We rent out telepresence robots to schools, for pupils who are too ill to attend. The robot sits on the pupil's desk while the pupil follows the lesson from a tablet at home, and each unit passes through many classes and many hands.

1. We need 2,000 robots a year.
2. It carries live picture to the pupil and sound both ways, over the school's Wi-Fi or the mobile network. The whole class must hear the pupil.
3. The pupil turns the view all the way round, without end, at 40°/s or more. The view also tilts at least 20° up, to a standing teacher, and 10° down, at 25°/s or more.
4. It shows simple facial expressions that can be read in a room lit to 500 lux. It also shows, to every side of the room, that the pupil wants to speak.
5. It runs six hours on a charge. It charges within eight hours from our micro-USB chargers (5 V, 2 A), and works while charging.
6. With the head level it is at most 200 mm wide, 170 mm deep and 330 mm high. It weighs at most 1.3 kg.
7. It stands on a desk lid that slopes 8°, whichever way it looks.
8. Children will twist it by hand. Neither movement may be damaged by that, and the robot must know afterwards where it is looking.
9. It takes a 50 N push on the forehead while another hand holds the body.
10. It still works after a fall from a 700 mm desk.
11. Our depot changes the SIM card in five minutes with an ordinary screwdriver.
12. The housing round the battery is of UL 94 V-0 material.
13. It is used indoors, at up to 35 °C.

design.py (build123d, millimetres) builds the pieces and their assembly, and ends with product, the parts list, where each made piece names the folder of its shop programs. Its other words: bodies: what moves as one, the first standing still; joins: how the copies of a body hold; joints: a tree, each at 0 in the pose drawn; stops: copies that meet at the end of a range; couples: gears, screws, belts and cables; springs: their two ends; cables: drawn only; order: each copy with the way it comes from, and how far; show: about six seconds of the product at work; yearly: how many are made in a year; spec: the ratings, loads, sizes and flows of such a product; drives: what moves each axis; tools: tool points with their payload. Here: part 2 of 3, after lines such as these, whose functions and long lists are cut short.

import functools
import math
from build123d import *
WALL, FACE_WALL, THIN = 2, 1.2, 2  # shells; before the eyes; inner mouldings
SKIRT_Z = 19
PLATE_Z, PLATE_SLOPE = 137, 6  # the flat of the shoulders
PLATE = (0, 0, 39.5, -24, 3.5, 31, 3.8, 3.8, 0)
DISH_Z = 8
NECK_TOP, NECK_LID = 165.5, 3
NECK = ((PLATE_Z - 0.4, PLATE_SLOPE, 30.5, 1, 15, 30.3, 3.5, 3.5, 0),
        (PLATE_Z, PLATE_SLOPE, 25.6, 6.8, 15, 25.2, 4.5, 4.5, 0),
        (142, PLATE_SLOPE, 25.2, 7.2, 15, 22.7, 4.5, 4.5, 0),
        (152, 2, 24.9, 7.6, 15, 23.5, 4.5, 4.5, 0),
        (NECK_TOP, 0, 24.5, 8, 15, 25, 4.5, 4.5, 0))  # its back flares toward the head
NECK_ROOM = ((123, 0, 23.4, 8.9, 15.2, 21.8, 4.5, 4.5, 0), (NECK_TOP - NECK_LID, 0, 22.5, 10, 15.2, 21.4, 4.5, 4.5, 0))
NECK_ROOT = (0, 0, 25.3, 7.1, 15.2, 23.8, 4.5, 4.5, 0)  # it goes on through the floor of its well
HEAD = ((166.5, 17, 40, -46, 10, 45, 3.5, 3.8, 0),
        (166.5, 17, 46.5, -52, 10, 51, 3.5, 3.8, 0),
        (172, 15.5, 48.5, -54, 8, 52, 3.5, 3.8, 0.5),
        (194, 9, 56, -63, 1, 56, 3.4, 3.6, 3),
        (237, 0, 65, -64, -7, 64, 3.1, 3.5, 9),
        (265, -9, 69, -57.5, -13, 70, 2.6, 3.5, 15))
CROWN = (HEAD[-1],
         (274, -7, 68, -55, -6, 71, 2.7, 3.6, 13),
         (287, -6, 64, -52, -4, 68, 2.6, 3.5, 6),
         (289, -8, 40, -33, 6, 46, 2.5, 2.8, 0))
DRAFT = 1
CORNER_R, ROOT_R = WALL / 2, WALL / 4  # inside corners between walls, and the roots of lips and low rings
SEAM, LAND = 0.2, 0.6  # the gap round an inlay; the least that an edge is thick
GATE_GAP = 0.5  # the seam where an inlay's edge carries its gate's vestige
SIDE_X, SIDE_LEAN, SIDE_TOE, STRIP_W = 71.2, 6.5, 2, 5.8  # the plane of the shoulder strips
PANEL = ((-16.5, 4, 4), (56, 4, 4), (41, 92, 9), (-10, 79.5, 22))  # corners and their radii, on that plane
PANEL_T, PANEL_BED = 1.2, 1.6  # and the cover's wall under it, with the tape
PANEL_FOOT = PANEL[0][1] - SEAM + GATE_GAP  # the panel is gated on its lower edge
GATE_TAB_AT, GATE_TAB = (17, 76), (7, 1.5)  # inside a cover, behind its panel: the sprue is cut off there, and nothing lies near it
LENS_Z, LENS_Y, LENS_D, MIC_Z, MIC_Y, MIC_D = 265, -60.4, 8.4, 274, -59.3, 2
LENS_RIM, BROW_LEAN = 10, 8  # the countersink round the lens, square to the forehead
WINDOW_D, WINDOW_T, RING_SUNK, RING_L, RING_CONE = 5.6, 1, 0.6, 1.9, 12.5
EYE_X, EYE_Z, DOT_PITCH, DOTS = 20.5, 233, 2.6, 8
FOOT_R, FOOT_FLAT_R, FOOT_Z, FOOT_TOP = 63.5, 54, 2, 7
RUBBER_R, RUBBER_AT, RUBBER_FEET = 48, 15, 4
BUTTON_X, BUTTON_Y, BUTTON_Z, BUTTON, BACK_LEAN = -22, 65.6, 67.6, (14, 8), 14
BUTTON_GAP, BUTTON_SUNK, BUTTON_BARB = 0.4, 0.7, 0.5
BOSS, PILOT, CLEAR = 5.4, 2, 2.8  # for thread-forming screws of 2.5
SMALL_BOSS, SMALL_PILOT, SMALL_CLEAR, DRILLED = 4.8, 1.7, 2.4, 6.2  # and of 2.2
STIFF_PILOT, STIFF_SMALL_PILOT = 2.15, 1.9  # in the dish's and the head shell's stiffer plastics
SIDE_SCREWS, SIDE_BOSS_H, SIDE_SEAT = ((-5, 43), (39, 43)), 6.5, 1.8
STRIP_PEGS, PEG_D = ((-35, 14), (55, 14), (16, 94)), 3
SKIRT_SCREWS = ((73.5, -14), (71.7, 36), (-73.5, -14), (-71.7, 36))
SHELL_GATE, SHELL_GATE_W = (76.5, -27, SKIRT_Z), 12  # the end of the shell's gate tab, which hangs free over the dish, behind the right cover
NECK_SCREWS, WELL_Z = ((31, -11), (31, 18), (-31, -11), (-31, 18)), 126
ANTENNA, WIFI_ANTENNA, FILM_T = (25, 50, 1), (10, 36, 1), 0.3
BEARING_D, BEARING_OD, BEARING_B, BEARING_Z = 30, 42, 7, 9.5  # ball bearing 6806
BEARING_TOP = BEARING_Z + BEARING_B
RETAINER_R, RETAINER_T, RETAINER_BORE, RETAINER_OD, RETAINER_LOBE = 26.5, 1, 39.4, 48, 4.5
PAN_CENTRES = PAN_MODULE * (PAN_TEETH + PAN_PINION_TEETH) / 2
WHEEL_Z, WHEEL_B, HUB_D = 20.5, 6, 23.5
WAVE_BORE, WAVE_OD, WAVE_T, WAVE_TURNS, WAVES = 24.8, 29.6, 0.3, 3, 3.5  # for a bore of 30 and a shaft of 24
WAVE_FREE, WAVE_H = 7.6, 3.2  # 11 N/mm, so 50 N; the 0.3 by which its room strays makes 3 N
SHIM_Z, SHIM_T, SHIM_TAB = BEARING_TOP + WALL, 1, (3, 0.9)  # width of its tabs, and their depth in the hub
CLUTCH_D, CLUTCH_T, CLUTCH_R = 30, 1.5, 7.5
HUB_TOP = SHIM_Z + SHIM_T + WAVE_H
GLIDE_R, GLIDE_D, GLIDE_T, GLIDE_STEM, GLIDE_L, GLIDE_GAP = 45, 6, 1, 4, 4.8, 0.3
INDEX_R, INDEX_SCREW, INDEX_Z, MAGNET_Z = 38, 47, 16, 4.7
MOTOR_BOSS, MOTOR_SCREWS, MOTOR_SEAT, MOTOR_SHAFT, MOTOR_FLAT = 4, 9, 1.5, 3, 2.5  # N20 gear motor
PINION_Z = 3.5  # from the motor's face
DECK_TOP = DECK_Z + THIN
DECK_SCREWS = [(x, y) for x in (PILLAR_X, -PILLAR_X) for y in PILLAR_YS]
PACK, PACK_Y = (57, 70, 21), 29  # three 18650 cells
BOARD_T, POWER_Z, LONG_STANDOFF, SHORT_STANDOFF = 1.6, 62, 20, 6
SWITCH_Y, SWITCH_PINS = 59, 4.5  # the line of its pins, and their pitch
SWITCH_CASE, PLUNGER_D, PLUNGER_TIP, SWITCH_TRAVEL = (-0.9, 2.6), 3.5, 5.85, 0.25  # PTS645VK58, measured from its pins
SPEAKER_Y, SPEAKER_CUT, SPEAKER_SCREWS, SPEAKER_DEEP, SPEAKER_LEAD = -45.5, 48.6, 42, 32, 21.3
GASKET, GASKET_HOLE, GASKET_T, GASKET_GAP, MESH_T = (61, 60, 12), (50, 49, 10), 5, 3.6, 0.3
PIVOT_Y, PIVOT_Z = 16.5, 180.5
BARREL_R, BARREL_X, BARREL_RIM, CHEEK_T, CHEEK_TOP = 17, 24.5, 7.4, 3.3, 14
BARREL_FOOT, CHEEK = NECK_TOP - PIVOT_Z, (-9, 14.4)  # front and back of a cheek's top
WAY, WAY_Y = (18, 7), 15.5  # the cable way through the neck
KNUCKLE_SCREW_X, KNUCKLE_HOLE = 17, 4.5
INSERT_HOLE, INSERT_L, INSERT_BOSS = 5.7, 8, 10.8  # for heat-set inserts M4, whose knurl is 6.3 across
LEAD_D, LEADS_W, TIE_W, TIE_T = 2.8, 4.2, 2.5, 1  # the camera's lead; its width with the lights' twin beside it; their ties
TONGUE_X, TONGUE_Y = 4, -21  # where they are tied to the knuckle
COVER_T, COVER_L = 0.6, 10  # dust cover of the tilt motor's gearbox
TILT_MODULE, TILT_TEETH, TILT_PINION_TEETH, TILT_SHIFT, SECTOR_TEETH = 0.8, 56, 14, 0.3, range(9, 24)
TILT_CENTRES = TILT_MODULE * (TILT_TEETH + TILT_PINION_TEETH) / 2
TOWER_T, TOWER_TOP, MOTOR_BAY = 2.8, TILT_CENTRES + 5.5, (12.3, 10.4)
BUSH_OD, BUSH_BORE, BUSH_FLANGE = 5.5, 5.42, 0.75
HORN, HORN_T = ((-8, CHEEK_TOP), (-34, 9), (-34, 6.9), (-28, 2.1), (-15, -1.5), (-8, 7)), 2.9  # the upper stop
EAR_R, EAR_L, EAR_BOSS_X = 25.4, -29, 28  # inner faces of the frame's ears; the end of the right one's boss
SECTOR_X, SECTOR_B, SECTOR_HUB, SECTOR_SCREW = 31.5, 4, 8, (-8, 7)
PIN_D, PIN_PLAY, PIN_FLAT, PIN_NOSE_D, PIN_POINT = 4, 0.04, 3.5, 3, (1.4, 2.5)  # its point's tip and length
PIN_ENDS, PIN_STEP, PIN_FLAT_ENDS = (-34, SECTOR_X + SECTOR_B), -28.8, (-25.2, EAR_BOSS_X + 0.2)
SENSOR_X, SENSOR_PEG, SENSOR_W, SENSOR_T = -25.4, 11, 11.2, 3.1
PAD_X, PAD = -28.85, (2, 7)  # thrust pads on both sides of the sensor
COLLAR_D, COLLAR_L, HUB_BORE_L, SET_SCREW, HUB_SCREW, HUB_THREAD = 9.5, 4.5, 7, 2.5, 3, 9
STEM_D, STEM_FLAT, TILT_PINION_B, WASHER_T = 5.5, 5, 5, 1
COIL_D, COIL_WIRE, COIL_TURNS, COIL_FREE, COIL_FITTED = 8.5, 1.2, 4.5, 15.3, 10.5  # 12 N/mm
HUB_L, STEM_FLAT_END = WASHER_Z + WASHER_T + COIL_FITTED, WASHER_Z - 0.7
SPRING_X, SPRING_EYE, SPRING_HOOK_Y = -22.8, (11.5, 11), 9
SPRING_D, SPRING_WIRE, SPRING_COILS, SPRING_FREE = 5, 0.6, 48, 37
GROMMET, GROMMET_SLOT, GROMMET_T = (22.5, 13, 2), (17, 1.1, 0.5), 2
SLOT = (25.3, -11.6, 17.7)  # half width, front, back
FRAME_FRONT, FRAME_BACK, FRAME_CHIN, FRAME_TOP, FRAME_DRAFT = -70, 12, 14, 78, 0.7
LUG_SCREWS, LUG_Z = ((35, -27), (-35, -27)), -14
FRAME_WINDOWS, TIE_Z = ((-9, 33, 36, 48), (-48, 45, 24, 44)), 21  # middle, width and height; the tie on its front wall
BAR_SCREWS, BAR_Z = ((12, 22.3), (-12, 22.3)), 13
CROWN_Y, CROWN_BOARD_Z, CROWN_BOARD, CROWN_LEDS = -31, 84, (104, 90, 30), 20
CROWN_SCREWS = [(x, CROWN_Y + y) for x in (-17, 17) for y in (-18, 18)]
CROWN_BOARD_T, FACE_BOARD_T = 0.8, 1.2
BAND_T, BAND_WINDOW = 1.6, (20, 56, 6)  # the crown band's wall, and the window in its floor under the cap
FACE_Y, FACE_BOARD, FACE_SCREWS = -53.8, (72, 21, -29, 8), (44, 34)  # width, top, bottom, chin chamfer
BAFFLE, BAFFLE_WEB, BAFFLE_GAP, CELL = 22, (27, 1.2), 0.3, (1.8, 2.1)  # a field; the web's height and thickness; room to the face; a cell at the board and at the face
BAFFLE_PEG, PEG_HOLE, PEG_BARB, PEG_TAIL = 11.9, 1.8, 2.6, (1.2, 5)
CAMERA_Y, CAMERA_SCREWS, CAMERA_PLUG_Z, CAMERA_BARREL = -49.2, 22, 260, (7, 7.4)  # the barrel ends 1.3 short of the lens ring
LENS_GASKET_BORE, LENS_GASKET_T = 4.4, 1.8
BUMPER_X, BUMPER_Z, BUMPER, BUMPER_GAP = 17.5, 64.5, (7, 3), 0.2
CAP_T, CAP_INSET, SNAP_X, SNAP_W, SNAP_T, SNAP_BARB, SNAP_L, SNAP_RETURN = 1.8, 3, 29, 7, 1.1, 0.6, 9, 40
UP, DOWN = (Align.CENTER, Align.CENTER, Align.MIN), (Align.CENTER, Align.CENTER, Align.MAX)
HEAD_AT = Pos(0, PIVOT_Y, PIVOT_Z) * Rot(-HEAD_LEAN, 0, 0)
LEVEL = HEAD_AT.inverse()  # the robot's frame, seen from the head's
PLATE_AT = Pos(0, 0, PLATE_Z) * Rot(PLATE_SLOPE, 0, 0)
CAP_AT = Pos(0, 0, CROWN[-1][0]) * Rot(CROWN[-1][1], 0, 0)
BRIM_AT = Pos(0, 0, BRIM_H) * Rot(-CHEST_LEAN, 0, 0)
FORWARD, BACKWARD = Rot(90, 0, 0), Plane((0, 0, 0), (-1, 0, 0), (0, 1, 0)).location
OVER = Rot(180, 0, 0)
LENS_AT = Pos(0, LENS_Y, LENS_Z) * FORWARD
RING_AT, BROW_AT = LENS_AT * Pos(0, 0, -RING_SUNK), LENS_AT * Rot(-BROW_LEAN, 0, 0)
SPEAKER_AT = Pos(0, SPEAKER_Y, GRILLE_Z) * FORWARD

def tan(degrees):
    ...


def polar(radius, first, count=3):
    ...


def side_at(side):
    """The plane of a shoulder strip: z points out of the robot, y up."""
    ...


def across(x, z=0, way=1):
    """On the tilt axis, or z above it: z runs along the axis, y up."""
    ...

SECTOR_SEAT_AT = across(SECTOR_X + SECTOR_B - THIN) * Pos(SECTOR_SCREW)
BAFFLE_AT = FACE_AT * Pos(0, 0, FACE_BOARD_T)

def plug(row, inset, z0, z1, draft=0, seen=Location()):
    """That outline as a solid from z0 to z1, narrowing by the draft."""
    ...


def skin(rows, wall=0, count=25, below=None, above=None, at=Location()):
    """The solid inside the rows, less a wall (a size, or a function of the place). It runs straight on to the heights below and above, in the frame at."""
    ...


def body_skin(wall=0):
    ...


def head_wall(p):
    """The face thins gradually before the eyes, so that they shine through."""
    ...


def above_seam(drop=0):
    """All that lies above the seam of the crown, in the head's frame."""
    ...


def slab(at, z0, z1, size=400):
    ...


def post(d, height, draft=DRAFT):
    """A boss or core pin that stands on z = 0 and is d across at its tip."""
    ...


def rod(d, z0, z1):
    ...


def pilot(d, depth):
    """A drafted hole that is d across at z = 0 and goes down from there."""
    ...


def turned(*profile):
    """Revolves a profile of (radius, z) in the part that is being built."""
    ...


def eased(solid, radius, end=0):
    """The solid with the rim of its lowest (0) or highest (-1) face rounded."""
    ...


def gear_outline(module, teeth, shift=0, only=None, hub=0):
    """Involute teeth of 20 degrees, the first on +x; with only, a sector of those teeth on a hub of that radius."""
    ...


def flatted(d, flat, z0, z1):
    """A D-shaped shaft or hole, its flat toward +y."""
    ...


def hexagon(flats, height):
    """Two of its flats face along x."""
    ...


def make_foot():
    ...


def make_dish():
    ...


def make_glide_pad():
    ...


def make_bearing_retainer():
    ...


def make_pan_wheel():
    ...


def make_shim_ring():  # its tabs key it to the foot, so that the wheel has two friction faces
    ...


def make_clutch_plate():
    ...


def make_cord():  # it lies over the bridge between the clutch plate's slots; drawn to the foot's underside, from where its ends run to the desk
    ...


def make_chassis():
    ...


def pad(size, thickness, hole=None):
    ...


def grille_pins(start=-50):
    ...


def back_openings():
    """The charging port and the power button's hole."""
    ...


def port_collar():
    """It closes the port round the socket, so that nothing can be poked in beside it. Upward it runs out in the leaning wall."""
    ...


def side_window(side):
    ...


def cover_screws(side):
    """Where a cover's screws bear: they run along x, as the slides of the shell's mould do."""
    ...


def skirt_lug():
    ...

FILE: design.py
def make_body_shell():
    with BuildPart() as room:
        add(body_skin(WALL))
        for side in (1, -1):
            add(slab(side_at(side), -WALL, 60), mode=Mode.SUBTRACT)
        walls = [face for face in room.faces().filter_by(GeomType.PLANE) if abs(face.normal_at().X) > 0.9]
        fillet([edge for wall in walls for edge in wall.edges() if edge.center().Z > SKIRT_Z], CORNER_R)
        add(eased(plug(PLATE, -SEAM - WALL, PLATE_Z + 8, WELL_Z - WALL, DRAFT), CORNER_R + WALL), mode=Mode.SUBTRACT)
        fillet([edge for edge in room.edges(Select.NEW) if edge.center().Z > WELL_Z], ROOT_R)  # a larger round would sink the shoulders
        add(slab(SPEAKER_AT * BRIM_AT, MESH_T + GASKET_GAP, 20), mode=Mode.SUBTRACT)  # a flat seat squeezes the gasket by 28%
        add(port_collar(), mode=Mode.SUBTRACT)
    with BuildPart() as shell:
        add(body_skin())
        for side in (1, -1):  # flat side walls, under the strips and covers
            add(slab(side_at(side), 0, 60), mode=Mode.SUBTRACT)
        with BuildSketch(Plane(SHELL_GATE, (0, 1, 0), (1, 0, 0))):  # the gate tab
            RectangleRounded(SHELL_GATE_W + 2, 2 * WALL, CORNER_R)
        extrude(amount=-6, taper=-DRAFT)
        add(slab(Location(), -10, SKIRT_Z), mode=Mode.SUBTRACT)
        with Locations(*[Pos(x, y, SKIRT_Z) * Rot(0, 0, 180 * (x < 0)) for x, y in SKIRT_SCREWS]):
            add(skirt_lug())
            add(OVER * pilot(PILOT, 9), mode=Mode.SUBTRACT)
        add(room.part, mode=Mode.SUBTRACT)
        add(eased(plug(PLATE, -SEAM, PLATE_Z + 8, WELL_Z, DRAFT), CORNER_R), mode=Mode.SUBTRACT)  # well of the neck's plate
        with BuildSketch(Plane.XY.offset(WELL_Z)):
            with Locations(*NECK_SCREWS):
                Circle(CLEAR / 2)
        extrude(amount=-WALL, mode=Mode.SUBTRACT)
        add(plug(NECK_ROOT, 0, WELL_Z + 1, WELL_Z - WALL - 1), mode=Mode.SUBTRACT)
        for side in (1, -1):
            add(side_window(side), mode=Mode.SUBTRACT)
            with Locations(*[at * Pos(0, 0, -SIDE_SEAT) for at in cover_screws(side)]):
                add(Pos(0, 0, -SIDE_BOSS_H - 1) * post(BOSS, SIDE_BOSS_H + 1))
                add(pilot(PILOT, SIDE_BOSS_H + WALL + 1), mode=Mode.SUBTRACT)
            with Locations(*[side_at(side) * Pos(side * u, v, -0.5) for u, v in STRIP_PEGS]):
                add(post(PEG_D - 0.6, 3, SIDE_LEAN + DRAFT))
        add(back_openings(), mode=Mode.SUBTRACT)
        add(grille_pins(), mode=Mode.SUBTRACT)
    return shell.part


def side_skin(wall, start):
    """The skin beyond the plane of the strip, in that plane's frame."""
    return side_at(1).inverse() * (body_skin(wall) & slab(side_at(1), start, 60))


def landed(solid, way):
    """Adds a square land to the solid's flat face on that side, where a feather edge would be."""
    flat = solid.faces().filter_by(Plane.XY).sort_by(Axis.Z)[0 if way < 0 else -1]
    return solid + Solid.extrude(flat, (0, 0, way * LAND))


def below_skirt():
    return slab(side_at(1).inverse(), -40, SKIRT_Z)


def panel_prism(more):
    with BuildPart() as prism:
        with BuildSketch() as plan:
            Polygon(*[corner[:2] for corner in PANEL], align=None)
            for u, v, radius in PANEL:
                fillet(plan.vertices().sort_by_distance((u, v, 0))[0], radius)
            if more:
                offset(amount=more)
        extrude(amount=30)
    return prism.part


@functools.cache
def make_right_strip():
    with BuildPart() as tabs:  # they sit on the shell's pegs
        for (u, v), outward in zip(STRIP_PEGS, (180, 0, 100)):
            top = Pos(u, v, STRIP_W + 1) * Rot(0, 0, outward) * OVER
            with BuildSketch(Plane(top)):
                Rectangle(26, 1.6, align=(Align.MIN, Align.CENTER))
            extrude(amount=STRIP_W + 1, taper=DRAFT)
            with Locations(top):
                add(post(PEG_D + 3.2, STRIP_W + 1))
                add(Pos(0, 0, STRIP_W + 1) * pilot(PEG_D + 0.2, STRIP_W + 1), mode=Mode.SUBTRACT)
    with BuildPart() as strip:
        add(landed(side_skin(0, LAND), -1))
        add(slab(Location(), STRIP_W, 60), mode=Mode.SUBTRACT)
        add(below_skirt(), mode=Mode.SUBTRACT)
        add(landed(side_skin(WALL, -1) - slab(Location(), STRIP_W - LAND, 60), 1) - tabs.part, mode=Mode.SUBTRACT)
    return strip.part


@functools.cache
def make_right_cover():
    seats = [side_at(1).inverse() * at for at in cover_screws(1)]
    wells = [Pos(u, v, 20) * OVER for u, v in SIDE_SCREWS]  # for the screws that the panel hides
    with BuildPart() as room:
        add(side_skin(WALL, 0))
        add(panel_prism(SEAM + 1.8) - side_skin(PANEL_BED + PANEL_T, -1), mode=Mode.SUBTRACT)
        with BuildSketch(Plane((*GATE_TAB_AT, STRIP_W))):
            SlotOverall(*GATE_TAB)
        extrude(amount=10, taper=-DRAFT, mode=Mode.SUBTRACT)
    with BuildPart() as cover:
        add(landed(side_skin(0, STRIP_W + LAND), -1))
        add(below_skirt(), mode=Mode.SUBTRACT)
        add(room.part, mode=Mode.SUBTRACT)
        add([at * post(8.2, 15, SIDE_LEAN + DRAFT) & slab(seat, -SIDE_SEAT, 20) for at, seat in zip(wells, seats)])
        add(panel_prism(SEAM) - side_skin(PANEL_T + 0.1, -1), mode=Mode.SUBTRACT)
        add([at * post(4.6, 15, SIDE_LEAN + DRAFT) & slab(seat, 0, 20) for at, seat in zip(wells, seats)], mode=Mode.SUBTRACT)
        with Locations(*wells):
            add(rod(CLEAR + 0.3, 0, 20), mode=Mode.SUBTRACT)
    return cover.part


@functools.cache
def make_right_panel():
    with BuildPart() as panel:
        add(side_skin(0, 0))
        add(panel_prism(0), mode=Mode.INTERSECT)
        split(bisect_by=Plane((0, PANEL_FOOT, 0), z_dir=(0, 1, 0)))
        add(side_skin(PANEL_T, -1), mode=Mode.SUBTRACT)
    return panel.part


def make_left_strip():
    return mirror(make_right_strip(), Plane.YZ)


def make_left_cover():
    return mirror(make_right_cover(), Plane.YZ)


def make_left_panel():
    return mirror(make_right_panel(), Plane.YZ)


def make_power_button():  # it is pushed from outside onto the plunger, and its soft barb snaps behind the shell
    wall, tip, rim = Rot(-BACK_LEAN, 0, 0), SWITCH_Y + PLUNGER_TIP - BUTTON_Y, 2 * (BUTTON_GAP + BUTTON_BARB)
    with BuildPart() as button:
        with BuildSketch(Plane.XY.offset(-4)):
            SlotOverall(BUTTON[0] + 0.1, BUTTON[1] + 0.1)
        extrude(amount=10, taper=DRAFT)
        add([slab(wall, WALL - BUTTON_SUNK, 20), slab(wall, -20, -0.6)], mode=Mode.SUBTRACT)
        for z, more in ((-0.5, rim), (-1.1, rim), (-2.1, 0)):
            with BuildSketch(Plane(Pos(0, 0, z) * wall)):
                SlotOverall(BUTTON[0] + more, BUTTON[1] + more)
        loft(ruled=True)
        with Locations(OVER):
            add(post(PLUNGER_D + 2.5, 2.4 - tip))
        add(rod(PLUNGER_D - 0.1, -5, tip), mode=Mode.SUBTRACT)
        chamfer(button.faces().sort_by(Axis.Z)[0].inner_wires()[0].edges(), 0.5)
    return button.part


def make_neck():
    with BuildPart() as neck:
        add(plug(PLATE, 0.15, PLATE_Z - 8, PLATE_Z + 8))
        add(slab(PLATE_AT, -WALL, 0), mode=Mode.INTERSECT)
        add(skin(NECK, count=16))
        add(plug(NECK_ROOT, 0, PLATE_Z + 4, WELL_Z - WALL - 0.5, 0.7) & slab(PLATE_AT, -30, -WALL / 2))
        fillet(neck.edges(Select.NEW), CORNER_R)
        for x, y in NECK_SCREWS:
            top = PLATE_Z + y * tan(PLATE_SLOPE) - 1.4
            with Locations(Pos(x, y, WELL_Z) * OVER):
                add(Pos(0, 0, WELL_Z - top) * post(BOSS, top - WELL_Z))
                add(pilot(PILOT, top - WELL_Z - 0.4), mode=Mode.SUBTRACT)
        add(eased(skin(NECK_ROOM, count=2), CORNER_R, -1), mode=Mode.SUBTRACT)
        with BuildSketch(Plane((0, WAY_Y, NECK_TOP))):  # spigot of the knuckle
            RectangleRounded(WAY[0] + 2.4, WAY[1] + 2.4, 3.2)
        extrude(amount=2, taper=3)
        with BuildSketch(Plane((0, WAY_Y, NECK_TOP))):
            RectangleRounded(*WAY, 2)
            with GridLocations(2 * KNUCKLE_SCREW_X, 0, 2, 1):
                Circle(KNUCKLE_HOLE / 2)
        extrude(amount=NECK_LID + 0.5, both=True, mode=Mode.SUBTRACT)
    return neck.part


# ================================================================ tilt axis
def barrel(radius, foot, rim):
    """A trough about x: round below the axis, drafted above it, flat at its foot."""
    with BuildPart() as trough:
        with BuildSketch(Plane.YZ):
            Circle(radius)
            with Locations((0, foot)):
                Rectangle(60, -foot, align=(Align.CENTER, Align.MIN), mode=Mode.INTERSECT)
            Polygon((-radius, 0), (radius, 0), (radius + rim * tan(0.6), rim), (-radius - rim * tan(0.6), rim), align=None)
        extrude(amount=BARREL_X, both=True)
    return trough.part


def make_knuckle():
    inner, way = BARREL_X - CHEEK_T, WAY_Y - PIVOT_Y
    with BuildPart() as knuckle:
        add(barrel(BARREL_R, BARREL_FOOT, BARREL_RIM))
        with BuildSketch(Plane.YZ):  # cheeks
            Polygon((-14.7, BARREL_RIM), (14.7, BARREL_RIM), (CHEEK[1], CHEEK_TOP), (CHEEK[0], CHEEK_TOP), align=None)
        extrude(amount=BARREL_X, both=True)
        with BuildPart(mode=Mode.SUBTRACT) as room:
            add(barrel(BARREL_R - WALL, BARREL_FOOT + NECK_LID, CHEEK_TOP + 1))
            with BuildSketch(Plane.XZ):
                Polygon((0.25 - inner, -16), (inner - 0.25, -16), (inner + 0.25, 16), (-0.25 - inner, 16), align=None)
            extrude(amount=20, both=True, mode=Mode.INTERSECT)
            fillet([e for e in room.edges() if abs(e.center().X) > inner - 1 and e.center().Z < CHEEK_TOP], CORNER_R)
        with BuildSketch(Plane.YZ.offset(BARREL_X)):  # the right cheek rises to the seat of the N20
            Polygon((CHEEK[0], CHEEK_TOP), (CHEEK[1], CHEEK_TOP), (8.4, TOWER_TOP), (-8.4, TOWER_TOP), align=None)
        extrude(amount=-TOWER_T)
        with BuildSketch(Plane.YZ.offset(BARREL_X - MOTOR_SEAT)):
            with Locations((0, TILT_CENTRES - MOTOR_BAY[1] / 2)):
                Rectangle(MOTOR_BAY[0], 2 * MOTOR_BAY[1], align=(Align.CENTER, Align.MIN))
        extrude(amount=-TOWER_T, mode=Mode.SUBTRACT)
        with BuildSketch(Plane.YZ.offset(-BARREL_X)):  # these pads locate the angle sensor, and keep the frame's ear off it
            with Locations((0, PAD[1] / 2 - 1)):
                with GridLocations(SENSOR_W + 0.2 + PAD[0], 0, 2, 1):
                    Rectangle(*PAD)
        extrude(amount=PAD_X + BARREL_X, taper=DRAFT)
        with Locations((0, BARREL_R + 0.5, BARREL_RIM)):  # stops: the head's floor meets the ledge behind, and its rib the horns in front
            Box(14, 4, THIN, align=DOWN)
        with BuildPart():
            with BuildSketch(Plane.YZ):
                Polygon(*HORN, align=None)
            extrude(amount=BARREL_X, both=True)
            with BuildSketch(Plane.XZ):
                waist = BARREL_X - HORN_T
                Polygon((waist + 0.3, -8), (waist, BARREL_RIM), (waist + 0.2, 18), (-waist - 0.2, 18), (-waist, BARREL_RIM), (-waist - 0.3, -8), align=None)
            extrude(amount=40, both=True, mode=Mode.SUBTRACT)
        with Locations(*[(x, way, BARREL_FOOT + NECK_LID) for x in (-KNUCKLE_SCREW_X, KNUCKLE_SCREW_X)]):  # the inserts go in from below, and bear on the neck
            add(post(INSERT_BOSS, INSERT_L + 1 - NECK_LID))
            add(Pos(0, 0, -NECK_LID) * OVER * pilot(INSERT_HOLE, INSERT_L + 1), mode=Mode.SUBTRACT)
        with BuildSketch(Plane((TONGUE_X, TONGUE_Y, BARREL_RIM))) as tongue:  # the head's leads are tied down on its waist, and leave it forward, away from the motor
            Rectangle(LEADS_W + 4.4, 2 * (-TONGUE_Y - BARREL_R + 0.5))
            with GridLocations(LEADS_W + 4, 0, 2, 1):
                RectangleRounded(4, TIE_W + 1.2, 0.5, mode=Mode.SUBTRACT)
            fillet(tongue.vertices().group_by(Axis.Y)[0], 1)
        extrude(amount=-THIN)
        with BuildSketch(Plane((0, way, BARREL_FOOT))):
            RectangleRounded(WAY[0] + 2.7, WAY[1] + 2.7, 3.3)
        extrude(amount=NECK_LID + 0.6, mode=Mode.SUBTRACT)
        with Locations(Plane.YZ.location):
            add(rod(BUSH_BORE, -BARREL_X, BARREL_X), mode=Mode.SUBTRACT)
            with Locations((0, TILT_CENTRES)):
                add(rod(MOTOR_BOSS + 0.1, 0, BARREL_X), mode=Mode.SUBTRACT)
                with GridLocations(MOTOR_SCREWS, 0, 2, 1):
                    add(rod(1.8, 0, BARREL_X), mode=Mode.SUBTRACT)
            with Locations(SPRING_EYE):
                add(rod(2, -BARREL_X, 0), mode=Mode.SUBTRACT)
            with Locations((0, SENSOR_PEG)):
                add(rod(2, SENSOR_X - 2, -BARREL_X))
        chamfer([e for e in knuckle.edges().filter_by(GeomType.CIRCLE) if abs(e.radius - BUSH_BORE / 2) < 0.01 and abs(e.arc_center.X) > BARREL_X - 0.01], 0.3)
    return knuckle.part


def make_neck_grommet():  # its slit is narrower than every lead, and keeps them off the edges of the cable way
    return pad(GROMMET, GROMMET_T, GROMMET_SLOT)


def make_tilt_pin():  # its round nose finds the sensor's rotor and runs in the left ear; one flat turns the rotor, the other is pressed into the sector
    r, nose, (start, end) = (PIN_D - PIN_PLAY) / 2, (PIN_NOSE_D - PIN_PLAY) / 2, PIN_ENDS
    with BuildPart() as pin:
        turned((0, start), (PIN_POINT[0] / 2, start), (nose, start + PIN_POINT[1]), (nose, PIN_STEP), (r, PIN_STEP + r - nose), (r, end - 0.6), (r - 0.6, end), (0, end))
        for z0, z1 in ((start, PIN_FLAT_ENDS[0]), (PIN_FLAT_ENDS[1], end)):
            with Locations((0, PIN_FLAT - PIN_D / 2, z0)):
                Box(PIN_D, PIN_D, z1 - z0, align=(Align.CENTER, Align.MIN, Align.MIN), mode=Mode.SUBTRACT)
    return pin.part


def make_tilt_sector():  # the pin centres it, and a boss of the head frame keys it, so that it never leaves its pinion
    web, hub = SECTOR_B - THIN, PIN_FLAT_ENDS[1] - SECTOR_X
    with BuildPart() as sector:
        extrude(gear_outline(TILT_MODULE, TILT_TEETH, -TILT_SHIFT, SECTOR_TEETH, 5), amount=SECTOR_B, dir=(0, 0, 1))
        with BuildSketch():  # cored to an even wall
            Circle(TILT_MODULE * TILT_TEETH / 2 - 4)
            with Locations(SECTOR_SCREW):
                Circle(BOSS / 2 + 1.5, mode=Mode.SUBTRACT)
        extrude(amount=web, mode=Mode.SUBTRACT)
        with Locations(Pos(0, 0, web) * OVER):
            add(post(SECTOR_HUB, web - hub))
        with Locations(SECTOR_SCREW):
            add([rod(BOSS + 0.15, 0, web), rod(CLEAR, web, SECTOR_B)], mode=Mode.SUBTRACT)
        add(flatted(PIN_D - PIN_PLAY - 0.09, PIN_FLAT - PIN_PLAY / 2 - 0.09, hub, SECTOR_B), mode=Mode.SUBTRACT)
    return sector.part


def make_clutch_hub():  # a set screw holds it on the flat of the N20's shaft
    collar, stem, bore, tapped = COLLAR_D / 2, STEM_D / 2, MOTOR_SHAFT / 2, HUB_SCREW / 2
    with BuildPart() as hub:
        turned((bore + 0.3, 0), (collar - 0.3, 0), (collar, 0.3), (collar, COLLAR_L), (stem, COLLAR_L), (stem, HUB_L - 0.3), (stem - 0.3, HUB_L), (tapped, HUB_L),
               (tapped, HUB_L - HUB_THREAD), (tapped - 0.25, HUB_L - HUB_THREAD), (tapped - 0.25, HUB_BORE_L + 0.15), (bore, HUB_BORE_L), (bore, 0.3))
        with Locations((0, STEM_FLAT - stem, STEM_FLAT_END)):
            Box(STEM_D, STEM_D, HUB_L, align=(Align.CENTER, Align.MIN, Align.MIN), mode=Mode.SUBTRACT)
        with Locations(Pos(0, 0, COLLAR_L / 2) * BACKWARD):
            add(rod(SET_SCREW, 0, COLLAR_D), mode=Mode.SUBTRACT)
    return hub.part


def make_tilt_pinion():  # it is free on the hub's stem, and slips without end between the collar and the clutch washer
    with BuildPart() as gear:
        extrude(gear_outline(TILT_MODULE, TILT_PINION_TEETH, TILT_SHIFT), amount=TILT_PINION_B, dir=(0, 0, 1))
        add(rod(STEM_D + 0.2, 0, TILT_PINION_B), mode=Mode.SUBTRACT)
        Cone(STEM_D / 2 + 0.4, STEM_D / 2, 0.4, align=UP, mode=Mode.SUBTRACT)
    return gear.part


def make_clutch_washer():  # keyed to the flat of the hub's stem
    with BuildPart() as plate:
        add(rod(COLLAR_D, 0, WASHER_T))
        add(flatted(STEM_D + 0.2, STEM_FLAT + 0.2, 0, WASHER_T), mode=Mode.SUBTRACT)
    return plate.part


def make_clutch_spring():
    with BuildPart() as spring:
        with BuildSketch():
            Circle(COIL_D / 2)
            Circle(COIL_D / 2 - COIL_WIRE, mode=Mode.SUBTRACT)
        extrude(amount=COIL_FITTED)
    return spring.part


def spring_ends():
    """Where the balance spring's hooks bear on the knuckle and on the head frame."""
    return Vector(SPRING_X, PIVOT_Y + SPRING_EYE[0], PIVOT_Z + CHEEK_TOP), (HEAD_AT * Pos(SPRING_X, SPRING_HOOK_Y, FRAME_TOP - THIN)).position


def make_balance_spring():
    low, high = spring_ends()
    with BuildPart() as spring:
        with BuildSketch():
            Circle(SPRING_D / 2)
            Circle(SPRING_D / 2 - SPRING_WIRE, mode=Mode.SUBTRACT)
        extrude(amount=round((high - low).length - 1, 1))
    return spring.part


# ================================================================ the head
def board_screws():
    """Where the face board and the camera are screwed on: z points forward."""
    face = [Pos(x * FACE_SCREWS[0] / 2, FACE_Y, EYE_Z + z * FACE_SCREWS[1] / 2) * FORWARD for x in (-1, 1) for z in (-1, 1)]
    return face, [Pos(x * CAMERA_SCREWS / 2, CAMERA_Y, LENS_Z) * FORWARD for x in (-1, 1)]


def frame_box(wall, top):
    """The frame's outside, or its room; it narrows upward."""
    spread = 20 * tan(FRAME_DRAFT) + THIN + 0.04 - wall
    with BuildPart() as box:
        with BuildSketch(Plane.XY.offset(-20)):
            Polygon((EAR_L - spread, FRAME_FRONT + THIN - spread), (EAR_R + spread, FRAME_FRONT + THIN - spread), (EAR_R + spread, 50), (EAR_L - spread, 50), align=None)
        extrude(amount=top + 20, taper=FRAME_DRAFT)
        fillet([e for e in box.edges() if e.center().Z > 0 and e.center().Y < FRAME_BACK], CORNER_R + THIN - wall)
    return box.part


def frame_windows():
    with BuildPart() as windows:
        with BuildSketch(Plane.YZ):
            for y, z, width, height in FRAME_WINDOWS:
                with Locations((y, z)):
                    RectangleRounded(width, height, 6)
        extrude(amount=45, both=True)
    return windows.part

def plug_window():
    """In the frame's front wall, behind the plugs of the face board and the camera."""
    return Pos(0, FRAME_FRONT + 10, 50.5) * FORWARD * pad((14, 42, 4), 15)


def board_boss(seat):
    """Stands square to the frame's front wall, and ends in the plane of its board."""
    with BuildPart() as boss:
        with BuildSketch(Plane(Pos(seat.position + Vector(0, -1, 0.7)) * FORWARD)):
            SlotOverall(5.8, SMALL_BOSS - 0.4, rotation=90)
        extrude(amount=-18, taper=-0.6)
        add(slab(seat, 0, 5), mode=Mode.SUBTRACT)
    return boss.part


def board_seats():
    return [LEVEL * at for at in board_screws()[0] + board_screws()[1]]


def bumpers():
    """Two blades beside the camera. A push on the forehead ends on them, before the lens ring reaches the camera."""
    with BuildPart() as blades:
        with BuildSketch(Plane.XZ.offset(28 - FRAME_FRONT)):
            with Locations((-BUMPER_X, BUMPER_Z), (BUMPER_X, BUMPER_Z)):
                SlotOverall(BUMPER[0], BUMPER[1] - 0.6, rotation=90)
        extrude(amount=-30, taper=-0.6)
        add(skin(HEAD, WALL + BUMPER_GAP, above=120, at=LEVEL), mode=Mode.INTERSECT)
    return blades.part


def frame_moulding():
    bar_front, bar_back, sector_boss = BAR_SCREWS[0][1] - 4.3, BAR_SCREWS[0][1] + 4.3, SECTOR_X + SECTOR_B - THIN - EAR_R - 1
    with BuildPart() as frame:
        add(frame_box(0, FRAME_TOP))
        with BuildSketch(Plane.YZ):  # the lower edge follows the head's floor
            Polygon((FRAME_FRONT - 2, FRAME_CHIN), (FRAME_FRONT + 5, FRAME_CHIN), (-41, LUG_Z), (-14.5, LUG_Z), (12, 0.7), (bar_front, BAR_Z), (bar_back, BAR_Z), (bar_back, BAR_Z + 9),
                    (bar_front - 0.5, BAR_Z + 15), (FRAME_BACK, FRAME_TOP), (FRAME_FRONT - 2, FRAME_TOP), align=None)
        extrude(amount=45, both=True, mode=Mode.INTERSECT)
        add([board_boss(seat) for seat in board_seats()])
        add(bumpers())
        add(frame_box(THIN, FRAME_TOP - THIN), mode=Mode.SUBTRACT)
        add([frame_windows(), plug_window()], mode=Mode.SUBTRACT)
        with BuildSketch(Plane((0, FRAME_FRONT, TIE_Z), (1, 0, 0), (0, -1, 0))):  # slots of the leads' tie
            with GridLocations(LEADS_W + 1.6, 0, 2, 1):
                RectangleRounded(1.6, TIE_W + 1.2, 0.4)
        extrude(amount=2 * THIN, both=True, mode=Mode.SUBTRACT)
        with Locations(((EAR_L + EAR_R) / 2, BAR_SCREWS[0][1], BAR_Z)):
            Box(EAR_R - EAR_L + 1, bar_back - bar_front, THIN, align=UP)
        with BuildSketch(Plane(((EAR_L + EAR_R) / 2, bar_back - 0.85, BAR_Z + THIN))):  # the bar's rib
            Rectangle(EAR_R - EAR_L + 1, 1.5)
        extrude(amount=6, taper=DRAFT)
        with BuildSketch(Plane.XY.offset(LUG_Z)):
            for (x, y), root in zip(LUG_SCREWS, (EAR_R + 1, EAR_L - 1)):
                with Locations((x, y)):
                    Circle(4.4)
                with Locations(((x + root) / 2, y)):
                    Rectangle(abs(x - root), 8.8)
        extrude(amount=THIN)
        with Locations(*[Pos(x, y, LUG_Z) * OVER for x, y in LUG_SCREWS]):  # collars that sit over the shell's bosses
            add(post(BOSS + 3, 1.5))
            add(rod(BOSS + 0.3, 0, 2), mode=Mode.SUBTRACT)
        with Locations(*[(x, y, LUG_Z) for x, y in LUG_SCREWS], *[(x, y, BAR_Z) for x, y in BAR_SCREWS]):
            add(rod(CLEAR, 0, THIN), mode=Mode.SUBTRACT)
        with Locations(Plane.YZ.location):
            add(rod(SECTOR_HUB, EAR_R + 1, EAR_BOSS_X))
            add([rod(PIN_D + 0.05, 0, EAR_BOSS_X), rod(PIN_NOSE_D + 0.05, EAR_L - 4, 0)], mode=Mode.SUBTRACT)
            add(Pos(0, 0, EAR_BOSS_X - 0.5) * Solid.make_cone(PIN_D / 2, PIN_D / 2 + 0.5, 0.5), mode=Mode.SUBTRACT)
        with Locations(LEVEL * SECTOR_SEAT_AT):  # this boss keys the sector
            add(Pos(0, 0, -sector_boss) * post(BOSS, sector_boss))
            add(pilot(PILOT, 6.8), mode=Mode.SUBTRACT)
        with Locations(*[(x, y, FRAME_TOP) for x, y in CROWN_SCREWS]):
            add(post(BOSS, CROWN_BOARD_Z - FRAME_TOP))
            add(Pos(0, 0, CROWN_BOARD_Z - FRAME_TOP) * pilot(PILOT, 10), mode=Mode.SUBTRACT)
        with BuildSketch(Plane.XY.offset(FRAME_TOP)):
            with Locations((0, CROWN_Y)):
                RectangleRounded(22, 50, 5)
            with Locations((SPRING_X, SPRING_HOOK_Y)):
                Circle(1)
        extrude(amount=-THIN, mode=Mode.SUBTRACT)
    return frame.part


def make_head_frame():
    with BuildPart() as frame:
        add(frame_moulding())
        with Locations(*board_seats()):  # they lie askew to the mould's slides, and are drilled
            add(rod(SMALL_PILOT, -DRILLED, 0), mode=Mode.SUBTRACT)
            add(Pos(0, 0, -DRILLED) * OVER * Solid.make_cone(SMALL_PILOT / 2, 0, SMALL_PILOT / 2 / tan(59)), mode=Mode.SUBTRACT)
    return frame.part


def face_holes():
    """The cone that seats the lens ring, and the microphone's port."""
    cone = Pos(0, 0, -4) * Solid.make_cone(LENS_D / 2 - 4 * tan(RING_CONE), LENS_D / 2 + 8 * tan(RING_CONE), 12)
    return [LEVEL * LENS_AT * cone, Pos((LEVEL * Pos(0, MIC_Y, MIC_Z)).position) * FORWARD * rod(MIC_D, -4, 8)]


def make_head_shell():  # of opal white, light-diffusing PC that passes 25% at 1.2 thick
    floor_at = LEVEL * Pos(0, 0, HEAD[0][0]) * Rot(HEAD[0][1], 0, 0)
    with BuildPart() as bosses:
        with BuildSketch(Plane((0, LUG_SCREWS[0][1], LUG_Z - THIN))):  # the rib that meets the knuckle's horns
            Rectangle(2 * LUG_SCREWS[0][0], 1.6)
        extrude(amount=-12, taper=-DRAFT)
        for screws, top in ((LUG_SCREWS, LUG_Z), (BAR_SCREWS, BAR_Z)):
            with Locations(*[(x, y, top - 18) for x, y in screws]):
                add(post(BOSS, 18, 0.7))
                add(Pos(0, 0, 18) * pilot(STIFF_PILOT, 18), mode=Mode.SUBTRACT)
        add(slab(floor_at, -30, WALL / 2), mode=Mode.SUBTRACT)
    with BuildPart() as shell:
        add(skin(HEAD, above=118, at=LEVEL))
        add(above_seam(), mode=Mode.SUBTRACT)
        add(skin(HEAD, head_wall, 33, above=120, at=LEVEL), mode=Mode.SUBTRACT)
        add(bosses.part)
        fillet([edge for edge in shell.edges(Select.NEW) if edge.length > math.pi * BOSS / 2 or not edge.is_closed], ROOT_R)
        with BuildSketch(Plane.XY.offset(-20)):  # the knuckle's barrel fills this slot at every tilt
            with Locations((0, (SLOT[1] + SLOT[2]) / 2)):
                RectangleRounded(2 * SLOT[0], SLOT[2] - SLOT[1], 0.5)
        extrude(amount=24, mode=Mode.SUBTRACT)
        add(face_holes(), mode=Mode.SUBTRACT)
        with Locations(LEVEL * BROW_AT * Pos(0, 0, -2)):  # the countersink round the lens
            Cone(LENS_RIM / 2 - 2, LENS_RIM / 2 + 1, 3, align=UP, mode=Mode.SUBTRACT)
    return shell.part


def cap_plug(inset, z0, z1, draft=0):
    return plug(CROWN[-1], inset, z0, z1, draft, CAP_AT.inverse())


def make_crown_band():
    top = LEVEL * CAP_AT
    with BuildPart() as room:
        add(skin(CROWN, BAND_T, 13, below=69, at=LEVEL))
        add(plug(HEAD[-1], WALL + 1.9, 60, 110, 0.7, LEVEL), mode=Mode.INTERSECT)
        add(top * cap_plug(CAP_INSET - BAND_T, -CAP_T - BAND_T, 2, -4), mode=Mode.SUBTRACT)
    with BuildPart() as lip:  # inside the head shell's rim
        add(plug(HEAD[-1], WALL + 0.8, 70, 100, -0.6, LEVEL))
        add(above_seam(2.5) - above_seam(-1), mode=Mode.INTERSECT)
    with BuildPart() as band:
        add(skin(CROWN, 0, 13, below=72, at=LEVEL))
        add(above_seam(), mode=Mode.INTERSECT)
        add(lip.part)
        add(room.part, mode=Mode.SUBTRACT)
        seat = CROWN_BOARD_Z + CROWN_BOARD_T
        with Locations(*[Pos(x, y, seat + 17.5) * OVER for x, y in CROWN_SCREWS]):  # screw wells under the cap
            add(post(9, 17.5))
            add(post(5.5, 17.5 - THIN), mode=Mode.SUBTRACT)
            add(rod(CLEAR, 0, 17.5), mode=Mode.SUBTRACT)
        add(top * cap_plug(CAP_INSET, -CAP_T, 4, -4), mode=Mode.SUBTRACT)
        with BuildSketch(Plane(top * Pos(0, CROWN[-1][4], 0))):
            RectangleRounded(*BAND_WINDOW)
        extrude(amount=-CAP_T - BAND_T - 1, taper=-5, mode=Mode.SUBTRACT)
        with Locations(*[top * Pos(0, CROWN[-1][4], 0) * Rot(0, 0, turn) * Pos(SNAP_X, 0, 0) for turn in (0, 180)]):  # windows and ledges of the cap's snaps
            with Locations((0, 0, -SNAP_L)):
                Box(1.4, SNAP_W - 2, SNAP_L - CAP_T - 1, align=(Align.MIN, Align.CENTER, Align.MIN))
            Box(3, SNAP_W + 1, SNAP_L, align=(Align.MAX, Align.CENTER, Align.MAX), mode=Mode.SUBTRACT)
        with Locations(*[Pos(x, y, seat + 22) * OVER for x, y in CROWN_SCREWS]):
            add(post(5.5, 22 - THIN), mode=Mode.SUBTRACT)
    return band.part


def make_head_cap():  # its barbs let go under about 15 N at the notch
    outer, crest = SNAP_X - 0.1, -SNAP_L - SNAP_BARB / tan(SNAP_RETURN)
    with BuildPart() as cap:
        add(cap_plug(CAP_INSET + 0.15, -CAP_T, 0, -2))
        split(bisect_by=Plane(Pos(0, cap.part.bounding_box().max.Y + 0.15 - GATE_GAP, 0) * FORWARD * Rot(-2, 0, 0)))  # a flat for the gate, at the back
        with BuildSketch(Plane.XZ.offset(-CROWN[-1][4])):
            Polygon((outer - SNAP_T, -1), (outer, -1), (outer, -SNAP_L), (outer + SNAP_BARB, crest), (outer + SNAP_BARB, crest - 0.5), (outer - 0.3, crest - 2.4), (outer - SNAP_T + 0.2, crest - 2.4), align=None)
            mirror(about=Plane.YZ)
        extrude(amount=SNAP_W / 2, both=True)
        with Locations((CROWN[-1][2] - CAP_INSET, CROWN[-1][4], 0)):  # a notch beside a snap, to lever it off
            Box(4, 8, 3 * CAP_T, mode=Mode.SUBTRACT)
    return cap.part


def make_crown_board():
    with BuildPart() as board:
        with BuildSketch():
            RectangleRounded(*CROWN_BOARD)
            RectangleRounded(18, 22, 4, mode=Mode.SUBTRACT)
            with Locations(*[(x, y - CROWN_Y) for x, y in CROWN_SCREWS]):
                Circle(CLEAR / 2, mode=Mode.SUBTRACT)
        extrude(amount=CROWN_BOARD_T)
    return board.part


def face_outline():
    width, top, bottom, chin = FACE_BOARD
    half = [(width / 2 - chin, bottom), (width / 2, bottom + chin), (width / 2, top - 3), (width / 2 - 3, top)]
    return half + [(-x, y) for x, y in half[::-1]]


def make_face_board():
    with BuildPart() as board:
        with BuildSketch():
            Polygon(*face_outline(), align=None)
            with GridLocations(*FACE_SCREWS, 2, 2):
                Circle(SMALL_CLEAR / 2, mode=Mode.SUBTRACT)
            with GridLocations(2 * EYE_X, 2 * BAFFLE_PEG, 2, 2):
                Circle(PEG_HOLE / 2, mode=Mode.SUBTRACT)
        extrude(amount=FACE_BOARD_T)
    return board.part


# A dot: 600 mcd at 20 mA, driven with 12 mA for an eighth of the time, give 0.15 lm. Its white cell passes 24% or more and the opal face 25% of that:
# 1300 lm/m2, three times what the face reflects at 500 lux.
def make_eye_baffle():  # a white reflector cell for each dot; its crest follows the face and doesn't touch it
    (web, web_t), (tail, tail_l), high = BAFFLE_WEB, PEG_TAIL, 6.5
    with BuildPart() as peg:  # it is drawn through the board by its tail, and its barb opens behind
        turned((0, 0), (0, -FACE_BOARD_T - tail_l), (tail / 2, -FACE_BOARD_T - tail_l), (tail / 2, -FACE_BOARD_T - 2), (PEG_BARB / 2, -FACE_BOARD_T - 0.5),
               (PEG_BARB / 2, -FACE_BOARD_T), (PEG_HOLE / 2, -FACE_BOARD_T), (PEG_HOLE / 2, 0))
    with BuildPart() as baffle:
        with BuildSketch():
            with GridLocations(2 * EYE_X, 0, 2, 1):
                RectangleRounded(BAFFLE, BAFFLE, 1.5)
        extrude(amount=high + 1)
        add(BAFFLE_AT.inverse() * HEAD_AT * skin(HEAD, lambda p: head_wall(p) + BAFFLE_GAP, above=120, at=LEVEL), mode=Mode.INTERSECT)
        add(pad((2 * EYE_X + BAFFLE + 1, web, 3), web_t))
        with GridLocations(2 * EYE_X, 0, 2, 1):
            with GridLocations(DOT_PITCH, DOT_PITCH, DOTS, DOTS):
                Cone(CELL[0] / 2, CELL[1] / 2, high, align=UP, mode=Mode.SUBTRACT)
            with GridLocations(0, 2 * BAFFLE_PEG, 1, 2):
                add(peg.part)
    return baffle.part


def make_lens_ring():
    outer, seat = LENS_D / 2 - RING_SUNK * tan(RING_CONE) - 0.05, WINDOW_D / 2 + 0.05
    with BuildPart() as lens_ring:
        turned((2.2, -RING_L), (outer - RING_L * tan(RING_CONE), -RING_L), (outer, 0), (seat, 0), (seat, -WINDOW_T), (2.4, -WINDOW_T))
    return lens_ring.part


def make_lens_gasket():  # it keeps the crown's light out of the camera, and passes no load to it
    with BuildPart() as gasket:
        with BuildSketch():
            Circle(CAMERA_BARREL[0] / 2)
            Circle(LENS_GASKET_BORE / 2, mode=Mode.SUBTRACT)
        extrude(amount=LENS_GASKET_T)
    return gasket.part


def make_lens_window():
    with BuildPart() as window:
        Cylinder(WINDOW_D / 2, WINDOW_T, align=UP)
    return window.part


def make_microphone_boot():  # stretched over the microphone, it leads to the port
    with BuildPart() as boot:
        turned((1.98, 0), (3.3, 0), (3.3, 2.4), (2.4, 3.4), (2.3, 7.7), (1.2, 7.7), (1.2, 1.2), (1.98, 1.2))
    return boot.part


# ================================================================ bought units
def make_gear_motor():  # N20 with an encoder; its face lies on z = 0
    with BuildPart() as motor:
        Box(12, 10, 1.5, align=DOWN)
        with Locations((0, 0, -8)):
            Box(12, 10, 1, align=DOWN)
        with Locations((4.9, -3.9, -0.5), (-4.9, 3.9, -0.5)):
            Cylinder(1, 8, align=DOWN)
        with Locations((-1.8, -1.8, -8.2)):
            Cylinder(2.9, 3.2, align=UP)
        add(rod(MOTOR_BOSS, 0, 0.8))
        add(rod(MOTOR_SHAFT + 0.06, -2, 2), mode=Mode.SUBTRACT)
        with GridLocations(MOTOR_SCREWS, 0, 2, 1):
            add(rod(1.6, -2, 0), mode=Mode.SUBTRACT)
        with BuildSketch(Plane.XY.offset(-9)):
            Circle(6)
            Rectangle(13, 10, mode=Mode.INTERSECT)
        extrude(amount=-15)
        with Locations((-4, 0, -24), (4, 0, -24)):
            Box(0.4, 1.8, 3, align=DOWN)
        with Locations((0, 0, -26)):
            Box(12, 10, 1, align=DOWN)
        add([rod(5, -25, -24), rod(1, -30, -26), rod(7.6, -32, -29)])
    return motor.part


def make_gearbox_cover():  # it comes on the motor, and shuts the sides of its gear train
    with BuildPart() as cover:
        with BuildSketch(Plane.XY.offset(MOTOR_SEAT - TOWER_T)):
            RectangleRounded(12 + 2 * COVER_T, 10 + 2 * COVER_T, COVER_T)
            Rectangle(12, 10, mode=Mode.SUBTRACT)
        extrude(amount=-COVER_L)
    return cover.part


def make_motor_shaft():
    with BuildPart() as shaft:
        add([rod(MOTOR_SHAFT, -4.5, 1), flatted(MOTOR_SHAFT, MOTOR_FLAT, 1, 10)])
        with BuildSketch(Plane.XY.offset(-4.5)):
            Circle(3.3)
            with PolarLocations(3.5, 22):
                Rectangle(0.9, 0.5)
        extrude(amount=2.8)
    return shaft.part


def bearing_ring(bore, outer):
    with BuildPart() as race:
        with BuildSketch(Plane.XZ) as section:
            with Locations(((bore + outer) / 4, BEARING_B / 2)):
                Rectangle((outer - bore) / 2, BEARING_B)
            chamfer(section.vertices(), 0.28)
            with Locations(((BEARING_D + BEARING_OD) / 4, BEARING_B / 2)):
                Circle(1.56, mode=Mode.SUBTRACT)
        revolve(axis=Axis.Z)
    return race.part


def make_bearing_balls():
    with BuildPart() as balls:
        turned((17.5, 2.9), (18.5, 2.9), (18.5, 5.3), (17.5, 5.3))
        with Locations((0, 0, BEARING_B / 2)):
            with PolarLocations((BEARING_D + BEARING_OD) / 4, 22):
                Sphere(1.5)
    return balls.part


def washer(bore, outer, thickness):
    return rod(outer, 0, thickness) - rod(bore, 0, thickness)


def make_wave_washer():
    high, first, steps = WAVE_H + 0.3, 1 / WAVES, round(12 * WAVES * WAVE_TURNS)
    level = lambda turn: high * min(max((turn - 0.5) / (WAVE_TURNS + 2 * first - 1), 0), 1)
    path = []
    for turn in (first + WAVE_TURNS * k / steps for k in range(steps + 1)):
        low, top = level(turn - 0.5), level(turn + 0.5) - WAVE_T - 0.02
        path.append((2 * math.pi * turn, low + (top - low) * math.sin(math.pi * WAVES * turn) ** 2))
    rims = [Edge.make_spline([(d / 2 * math.cos(a), d / 2 * math.sin(a), z) for a, z in path], parameters=[a for a, _ in path]) for d in (WAVE_BORE, WAVE_OD)]
    with BuildPart() as wave:
        extrude(Face.make_surface_from_curves(*rims), amount=WAVE_T, dir=(0, 0, 1))
    return wave.part


def make_tilt_bush():
    end = BUSH_FLANGE - 4
    with BuildPart() as bush:
        turned((2, end), (BUSH_OD / 2 - 0.3, end), (BUSH_OD / 2, end + 0.5), (BUSH_OD / 2, 0), (4.75, 0), (4.75, BUSH_FLANGE), (2.2, BUSH_FLANGE), (2, BUSH_FLANGE - 0.2))
    return bush.part


def make_set_screw():  # M2.5 x 3
    with BuildPart() as screw:
        turned((0, 0), (0, -3), (0.95, -3), (SET_SCREW / 2, -2.7), (SET_SCREW / 2, 0))
        add(OVER * hexagon(1.3, 1.2), mode=Mode.SUBTRACT)
    return screw.part


def make_knuckle_insert():  # without its knurl, which melts 0.3 deep into the wall of its hole
    with BuildPart() as insert:
        add(pilot(INSERT_HOLE, INSERT_L))
        add(rod(4, -INSERT_L, 0), mode=Mode.SUBTRACT)
    return insert.part


def make_standoff(length, tapped):
    with BuildPart() as standoff:
        add(hexagon(5.5, length))
        turned((0, 0), (0, -6), (1.2, -6), (1.5, -5.7), (1.5, -0.75), (1.18, -0.75), (1.18, 0))
        add(rod(3, length - tapped, length), mode=Mode.SUBTRACT)
    return standoff.part


def make_screw(d, length, head, high, point, tip):
    """A pan head with a cross recess; its shank ends in a cone so long and so wide."""
    with BuildPart() as screw:
        turned((0, -length), (tip / 2, -length), (d / 2, point - length), (d / 2, 0), (head / 2, 0), (head / 2, 0.5 * high), (0.32 * head, high), (0, high))
        with BuildSketch(Plane.XY.offset(high)):
            with PolarLocations(0, 2, angular_range=180):
                Rectangle(0.5 * head, 0.12 * head)
        extrude(amount=-0.6 * high, mode=Mode.SUBTRACT)
    return screw.part


def make_cable_tie():  # closed round a wall and the leads on it; its tail is cut off
    loop = THIN + LEAD_D + 0.1, LEADS_W + 0.1
    with BuildPart() as tie:
        with Locations((LEAD_D / 2, 0, -TIE_W / 2)):
            add(pad((loop[0] + 2 * TIE_T, loop[1] + 2 * TIE_T, TIE_T + 0.1), TIE_W, (*loop, 0.1)))
        with Locations((THIN / 2 + LEAD_D + 2, 0, 0)):
            Box(3.5, 4.5, 4.5)
    return tie.part


def make_rubber_foot():
    with BuildPart() as foot:
        turned((0, 0), (0, -FOOT_Z), (4.2, -FOOT_Z), (5, 0))
    return foot.part


def make_speaker_frame():
    with BuildPart() as frame:
        turned((0, -18), (22, -18), (23.4, 0), (23.4, 0.8), (22.5, 0.8), (21.1, -17.2), (0, -17.2))
        with PolarLocations(22.25, 4):
            with Locations((0, 0, -8.6)):
                Box(12, 20, 9, mode=Mode.SUBTRACT)
        with BuildSketch():
            RectangleRounded(48.8, 48.8, 3.4)
            Circle(26)
            Circle(22.5, mode=Mode.SUBTRACT)
            with GridLocations(SPEAKER_SCREWS, SPEAKER_SCREWS, 2, 2):
                Circle(1.7, mode=Mode.SUBTRACT)
        extrude(amount=0.8)
        add([rod(38, -21, -18), rod(16, -SPEAKER_DEEP, -18), rod(38, -SPEAKER_DEEP, 3 - SPEAKER_DEEP)])
    return frame.part


def make_speaker_cone():
    with BuildPart() as cone:
        with BuildSketch(Plane.XZ):
            with BuildLine():
                for z in (0.8, 1.2):
                    Line((24, z), (22, z))
                    ThreePointArc((22, z), (19.9, z + 1.5), (17.8, z))
                    Line((17.8, z), (8.6, z - 15.5))
                    ThreePointArc((8.6, z - 15.5), (4.3, z - 13.3), (0, z - 12.5))
                Line((24, 0.8), (24, 1.2))
                Line((0, -11.7), (0, -11.3))
            make_face()
        revolve(axis=Axis.Z)
        add(Pos(0, 0, 0.8) * washer(46, 51, 1.2))
    return cone.part


def make_speaker_magnet():
    with BuildPart() as magnet:
        add(rod(40, -29, -21) - rod(20, -29, -21))
        chamfer(magnet.edges().filter_by(GeomType.CIRCLE), 0.5)
    return magnet.part


def make_speaker_terminals():
    with BuildPart() as terminals:
        with Locations((0, -20.5, -18)):
            Box(10, 2.8, 1, align=DOWN)
        with Locations((-3, -21.15, -19), (3, -21.15, -19)):
            Box(2.4, 4.1, 0.5, align=DOWN)
    return terminals.part


def make_battery_pack():
    with BuildPart() as pack:
        with BuildSketch(Plane.XZ):
            RectangleRounded(PACK[0], PACK[2], 8, align=(Align.CENTER, Align.MIN))
        extrude(amount=PACK[1] / 2, both=True)
    return pack.part


def make_index_sensor():
    with BuildPart() as sensor:  # its origin is the screw hole; the Hall switch hangs on its legs over the magnet's path
        with Locations((0, -4, 0)):
            add(pad((10, 17, 1.5), 1.2))
        with Locations((0, INDEX_R - INDEX_SCREW, 0)):
            Box(3, 0.4, 4, align=DOWN)
            with Locations((0, 0, -3.9)):
                Box(4, 3, 1.5, align=DOWN)
            with Locations((-2.5, 0, 1.2)):
                Box(4.2, 5, 2.9, align=UP)
        add(rod(SMALL_CLEAR, 0, 1.2), mode=Mode.SUBTRACT)
    return sensor.part


def make_angle_sensor():
    with BuildPart() as sensor:
        with BuildSketch():
            Circle(SENSOR_W / 2)
            Rectangle(SENSOR_W, CHEEK_TOP, align=(Align.CENTER, Align.MIN))
        extrude(amount=1)
        with BuildSketch(Plane.XY.offset(1)):
            Circle(5.5)
            Rectangle(11, 7.5, align=(Align.CENTER, Align.MIN))
        extrude(amount=SENSOR_T - 1)
        add([rod(7.1, 0, SENSOR_T), Pos(0, SENSOR_PEG) * rod(2, 0, 1)], mode=Mode.SUBTRACT)
    return sensor.part


def make_sensor_rotor():
    return rod(7, 0, SENSOR_T) - flatted(PIN_D, PIN_FLAT + 0.03, 0, SENSOR_T)


def make_switch_case():  # its origin lies on the board, between its pins; the plunger points to +y
    back, front = SWITCH_CASE
    with BuildPart() as case:
        with Locations((0, back, 0)):
            Box(7.5, front - back, 7.2, align=(Align.CENTER, Align.MIN, Align.MIN))
            with GridLocations(7.1, 0, 2, 1):
                Box(0.4, 3.3, 5, align=(Align.CENTER, Align.MAX, Align.MIN))
        with Locations(Pos(0, 0, BUTTON_Z - POWER_Z - BOARD_T) * BACKWARD):
            add([rod(PLUNGER_D + 1.1, front - 1.1 - SWITCH_TRAVEL, front - 0.5), rod(PLUNGER_D + 0.1, front - 0.5, front)], mode=Mode.SUBTRACT)
    return case.part


def make_switch_plunger():  # its collar stops it both ways
    front = SWITCH_CASE[1]
    return rod(PLUNGER_D + 1, front - 1.1, front - 0.5) + rod(PLUNGER_D, front - 0.5, PLUNGER_TIP)


def make_camera():  # z is the way that it looks
    with BuildPart() as camera:
        with Locations((0, 2, 0)):
            add(pad((28, 22, 2), 1))
        with Locations((0, 0, 1)):
            Box(8.5, 8.5, 4, align=UP)
        add([rod(CAMERA_BARREL[0], 5, CAMERA_BARREL[1]), Pos(0, MIC_Z - LENS_Z) * rod(4.2, 1, 2.2)])
        with Locations((0, CAMERA_PLUG_Z - LENS_Z, 0)):
            Box(9, 3.6, 4.3, align=DOWN)
        with GridLocations(CAMERA_SCREWS, 0, 2, 1):
            add(rod(SMALL_CLEAR, 0, 1), mode=Mode.SUBTRACT)
    return camera.part


# ================================================================ the robot
PAN_MOTOR_AT = Plane((PAN_CENTRES, 0, DECK_TOP), (0, 1, 0), (0, 0, -1)).location
TILT_MOTOR_AT = across(BARREL_X - MOTOR_SEAT, TILT_CENTRES)
CROWN_AT = HEAD_AT * Pos(0, CROWN_Y, CROWN_BOARD_Z)
HUB_AT = TILT_MOTOR_AT * Pos(0, 0, PINION_Z)
SPRING_AT = Plane(spring_ends()[0], z_dir=spring_ends()[1] - spring_ends()[0]).location * Pos(0, 0, 0.5)

if __name__ == "__main__":
    motor, shaft, bush, glide_pad, tie = make_gear_motor(), make_motor_shaft(), make_tilt_bush(), make_glide_pad(), make_cable_tie()
    screw, long_screw, small_screw = make_screw(2.5, 8, 4.8, 2.07, 2, 0.5), make_screw(2.5, 10, 4.8, 2.07, 2, 0.5), make_screw(2.2, 6.5, 4.2, 1.83, 1.76, 0.4)
    motor_screw, stack_screw = make_screw(1.6, 3, 3.2, 1.3, 0.19, 1.2), make_screw(3, 5, 5.6, 2.4, 0.36, 2.3)
    rubber_foot, insert, antenna = make_rubber_foot(), rod(4, -4, 0) - rod(3, -4, 0), pad(ANTENNA, FILM_T)
    long_standoff, short_standoff = make_standoff(LONG_STANDOFF, 6), make_standoff(SHORT_STANDOFF, 4.5)
    knuckle_screw, knuckle_insert = make_screw(4, 10, 8, 3.1, 0.48, 3.1), make_knuckle_insert()
    assembly = Compound(children=[
        Location() * make_foot(),  # Foot-1
        *[Pos(0, 0, FOOT_Z) * at * rubber_foot for at in polar(RUBBER_R, RUBBER_AT, RUBBER_FEET)],  # Rubber foot
        Pos(0, INDEX_R, MAGNET_Z) * rod(4, 0, 2),  # Index magnet-1
        Pos(0, 0, BEARING_Z) * bearing_ring(BEARING_D, 34.2),  # Bearing inner ring-1
        Pos(0, 0, BEARING_Z) * bearing_ring(37.8, BEARING_OD),  # Bearing outer ring-1
        Pos(0, 0, BEARING_Z) * make_bearing_balls(),  # Bearing balls-1
        Pos(0, 0, WHEEL_Z) * make_pan_wheel(),  # Pan wheel-1
        Pos(0, 0, SHIM_Z) * make_shim_ring(),  # Shim ring-1
        Pos(0, 0, HUB_TOP - WAVE_H) * make_wave_washer(),  # Wave washer-1
        Pos(0, 0, HUB_TOP) * make_clutch_plate(),  # Clutch plate-1
        *[Pos(0, 0, HUB_TOP + CLUTCH_T) * at * long_screw for at in polar(CLUTCH_R, 0)],  # Clutch screw
        Pos(0, 0, HUB_TOP + CLUTCH_T) * make_cord(),  # Cord-1
        Location() * make_dish(),  # Dish-1
        *[Pos(0, 0, DISH_Z) * at * glide_pad for at in polar(GLIDE_R, 30)],  # Glide pad
        Pos(0, 0, BEARING_TOP) * make_bearing_retainer(),  # Bearing retainer-1
        *[Pos(0, 0, BEARING_TOP + RETAINER_T) * at * small_screw for at in polar(RETAINER_R, 60)],  # Retainer screw
        Pos(0, INDEX_SCREW, INDEX_Z) * make_index_sensor(),  # Index sensor-1
        Pos(0, INDEX_SCREW, INDEX_Z + 1.2) * small_screw,  # Index screw-1
        Location() * make_chassis(),  # Chassis-1
        *[Pos(x, y, DECK_TOP) * long_screw for x, y in DECK_SCREWS],  # Chassis screw
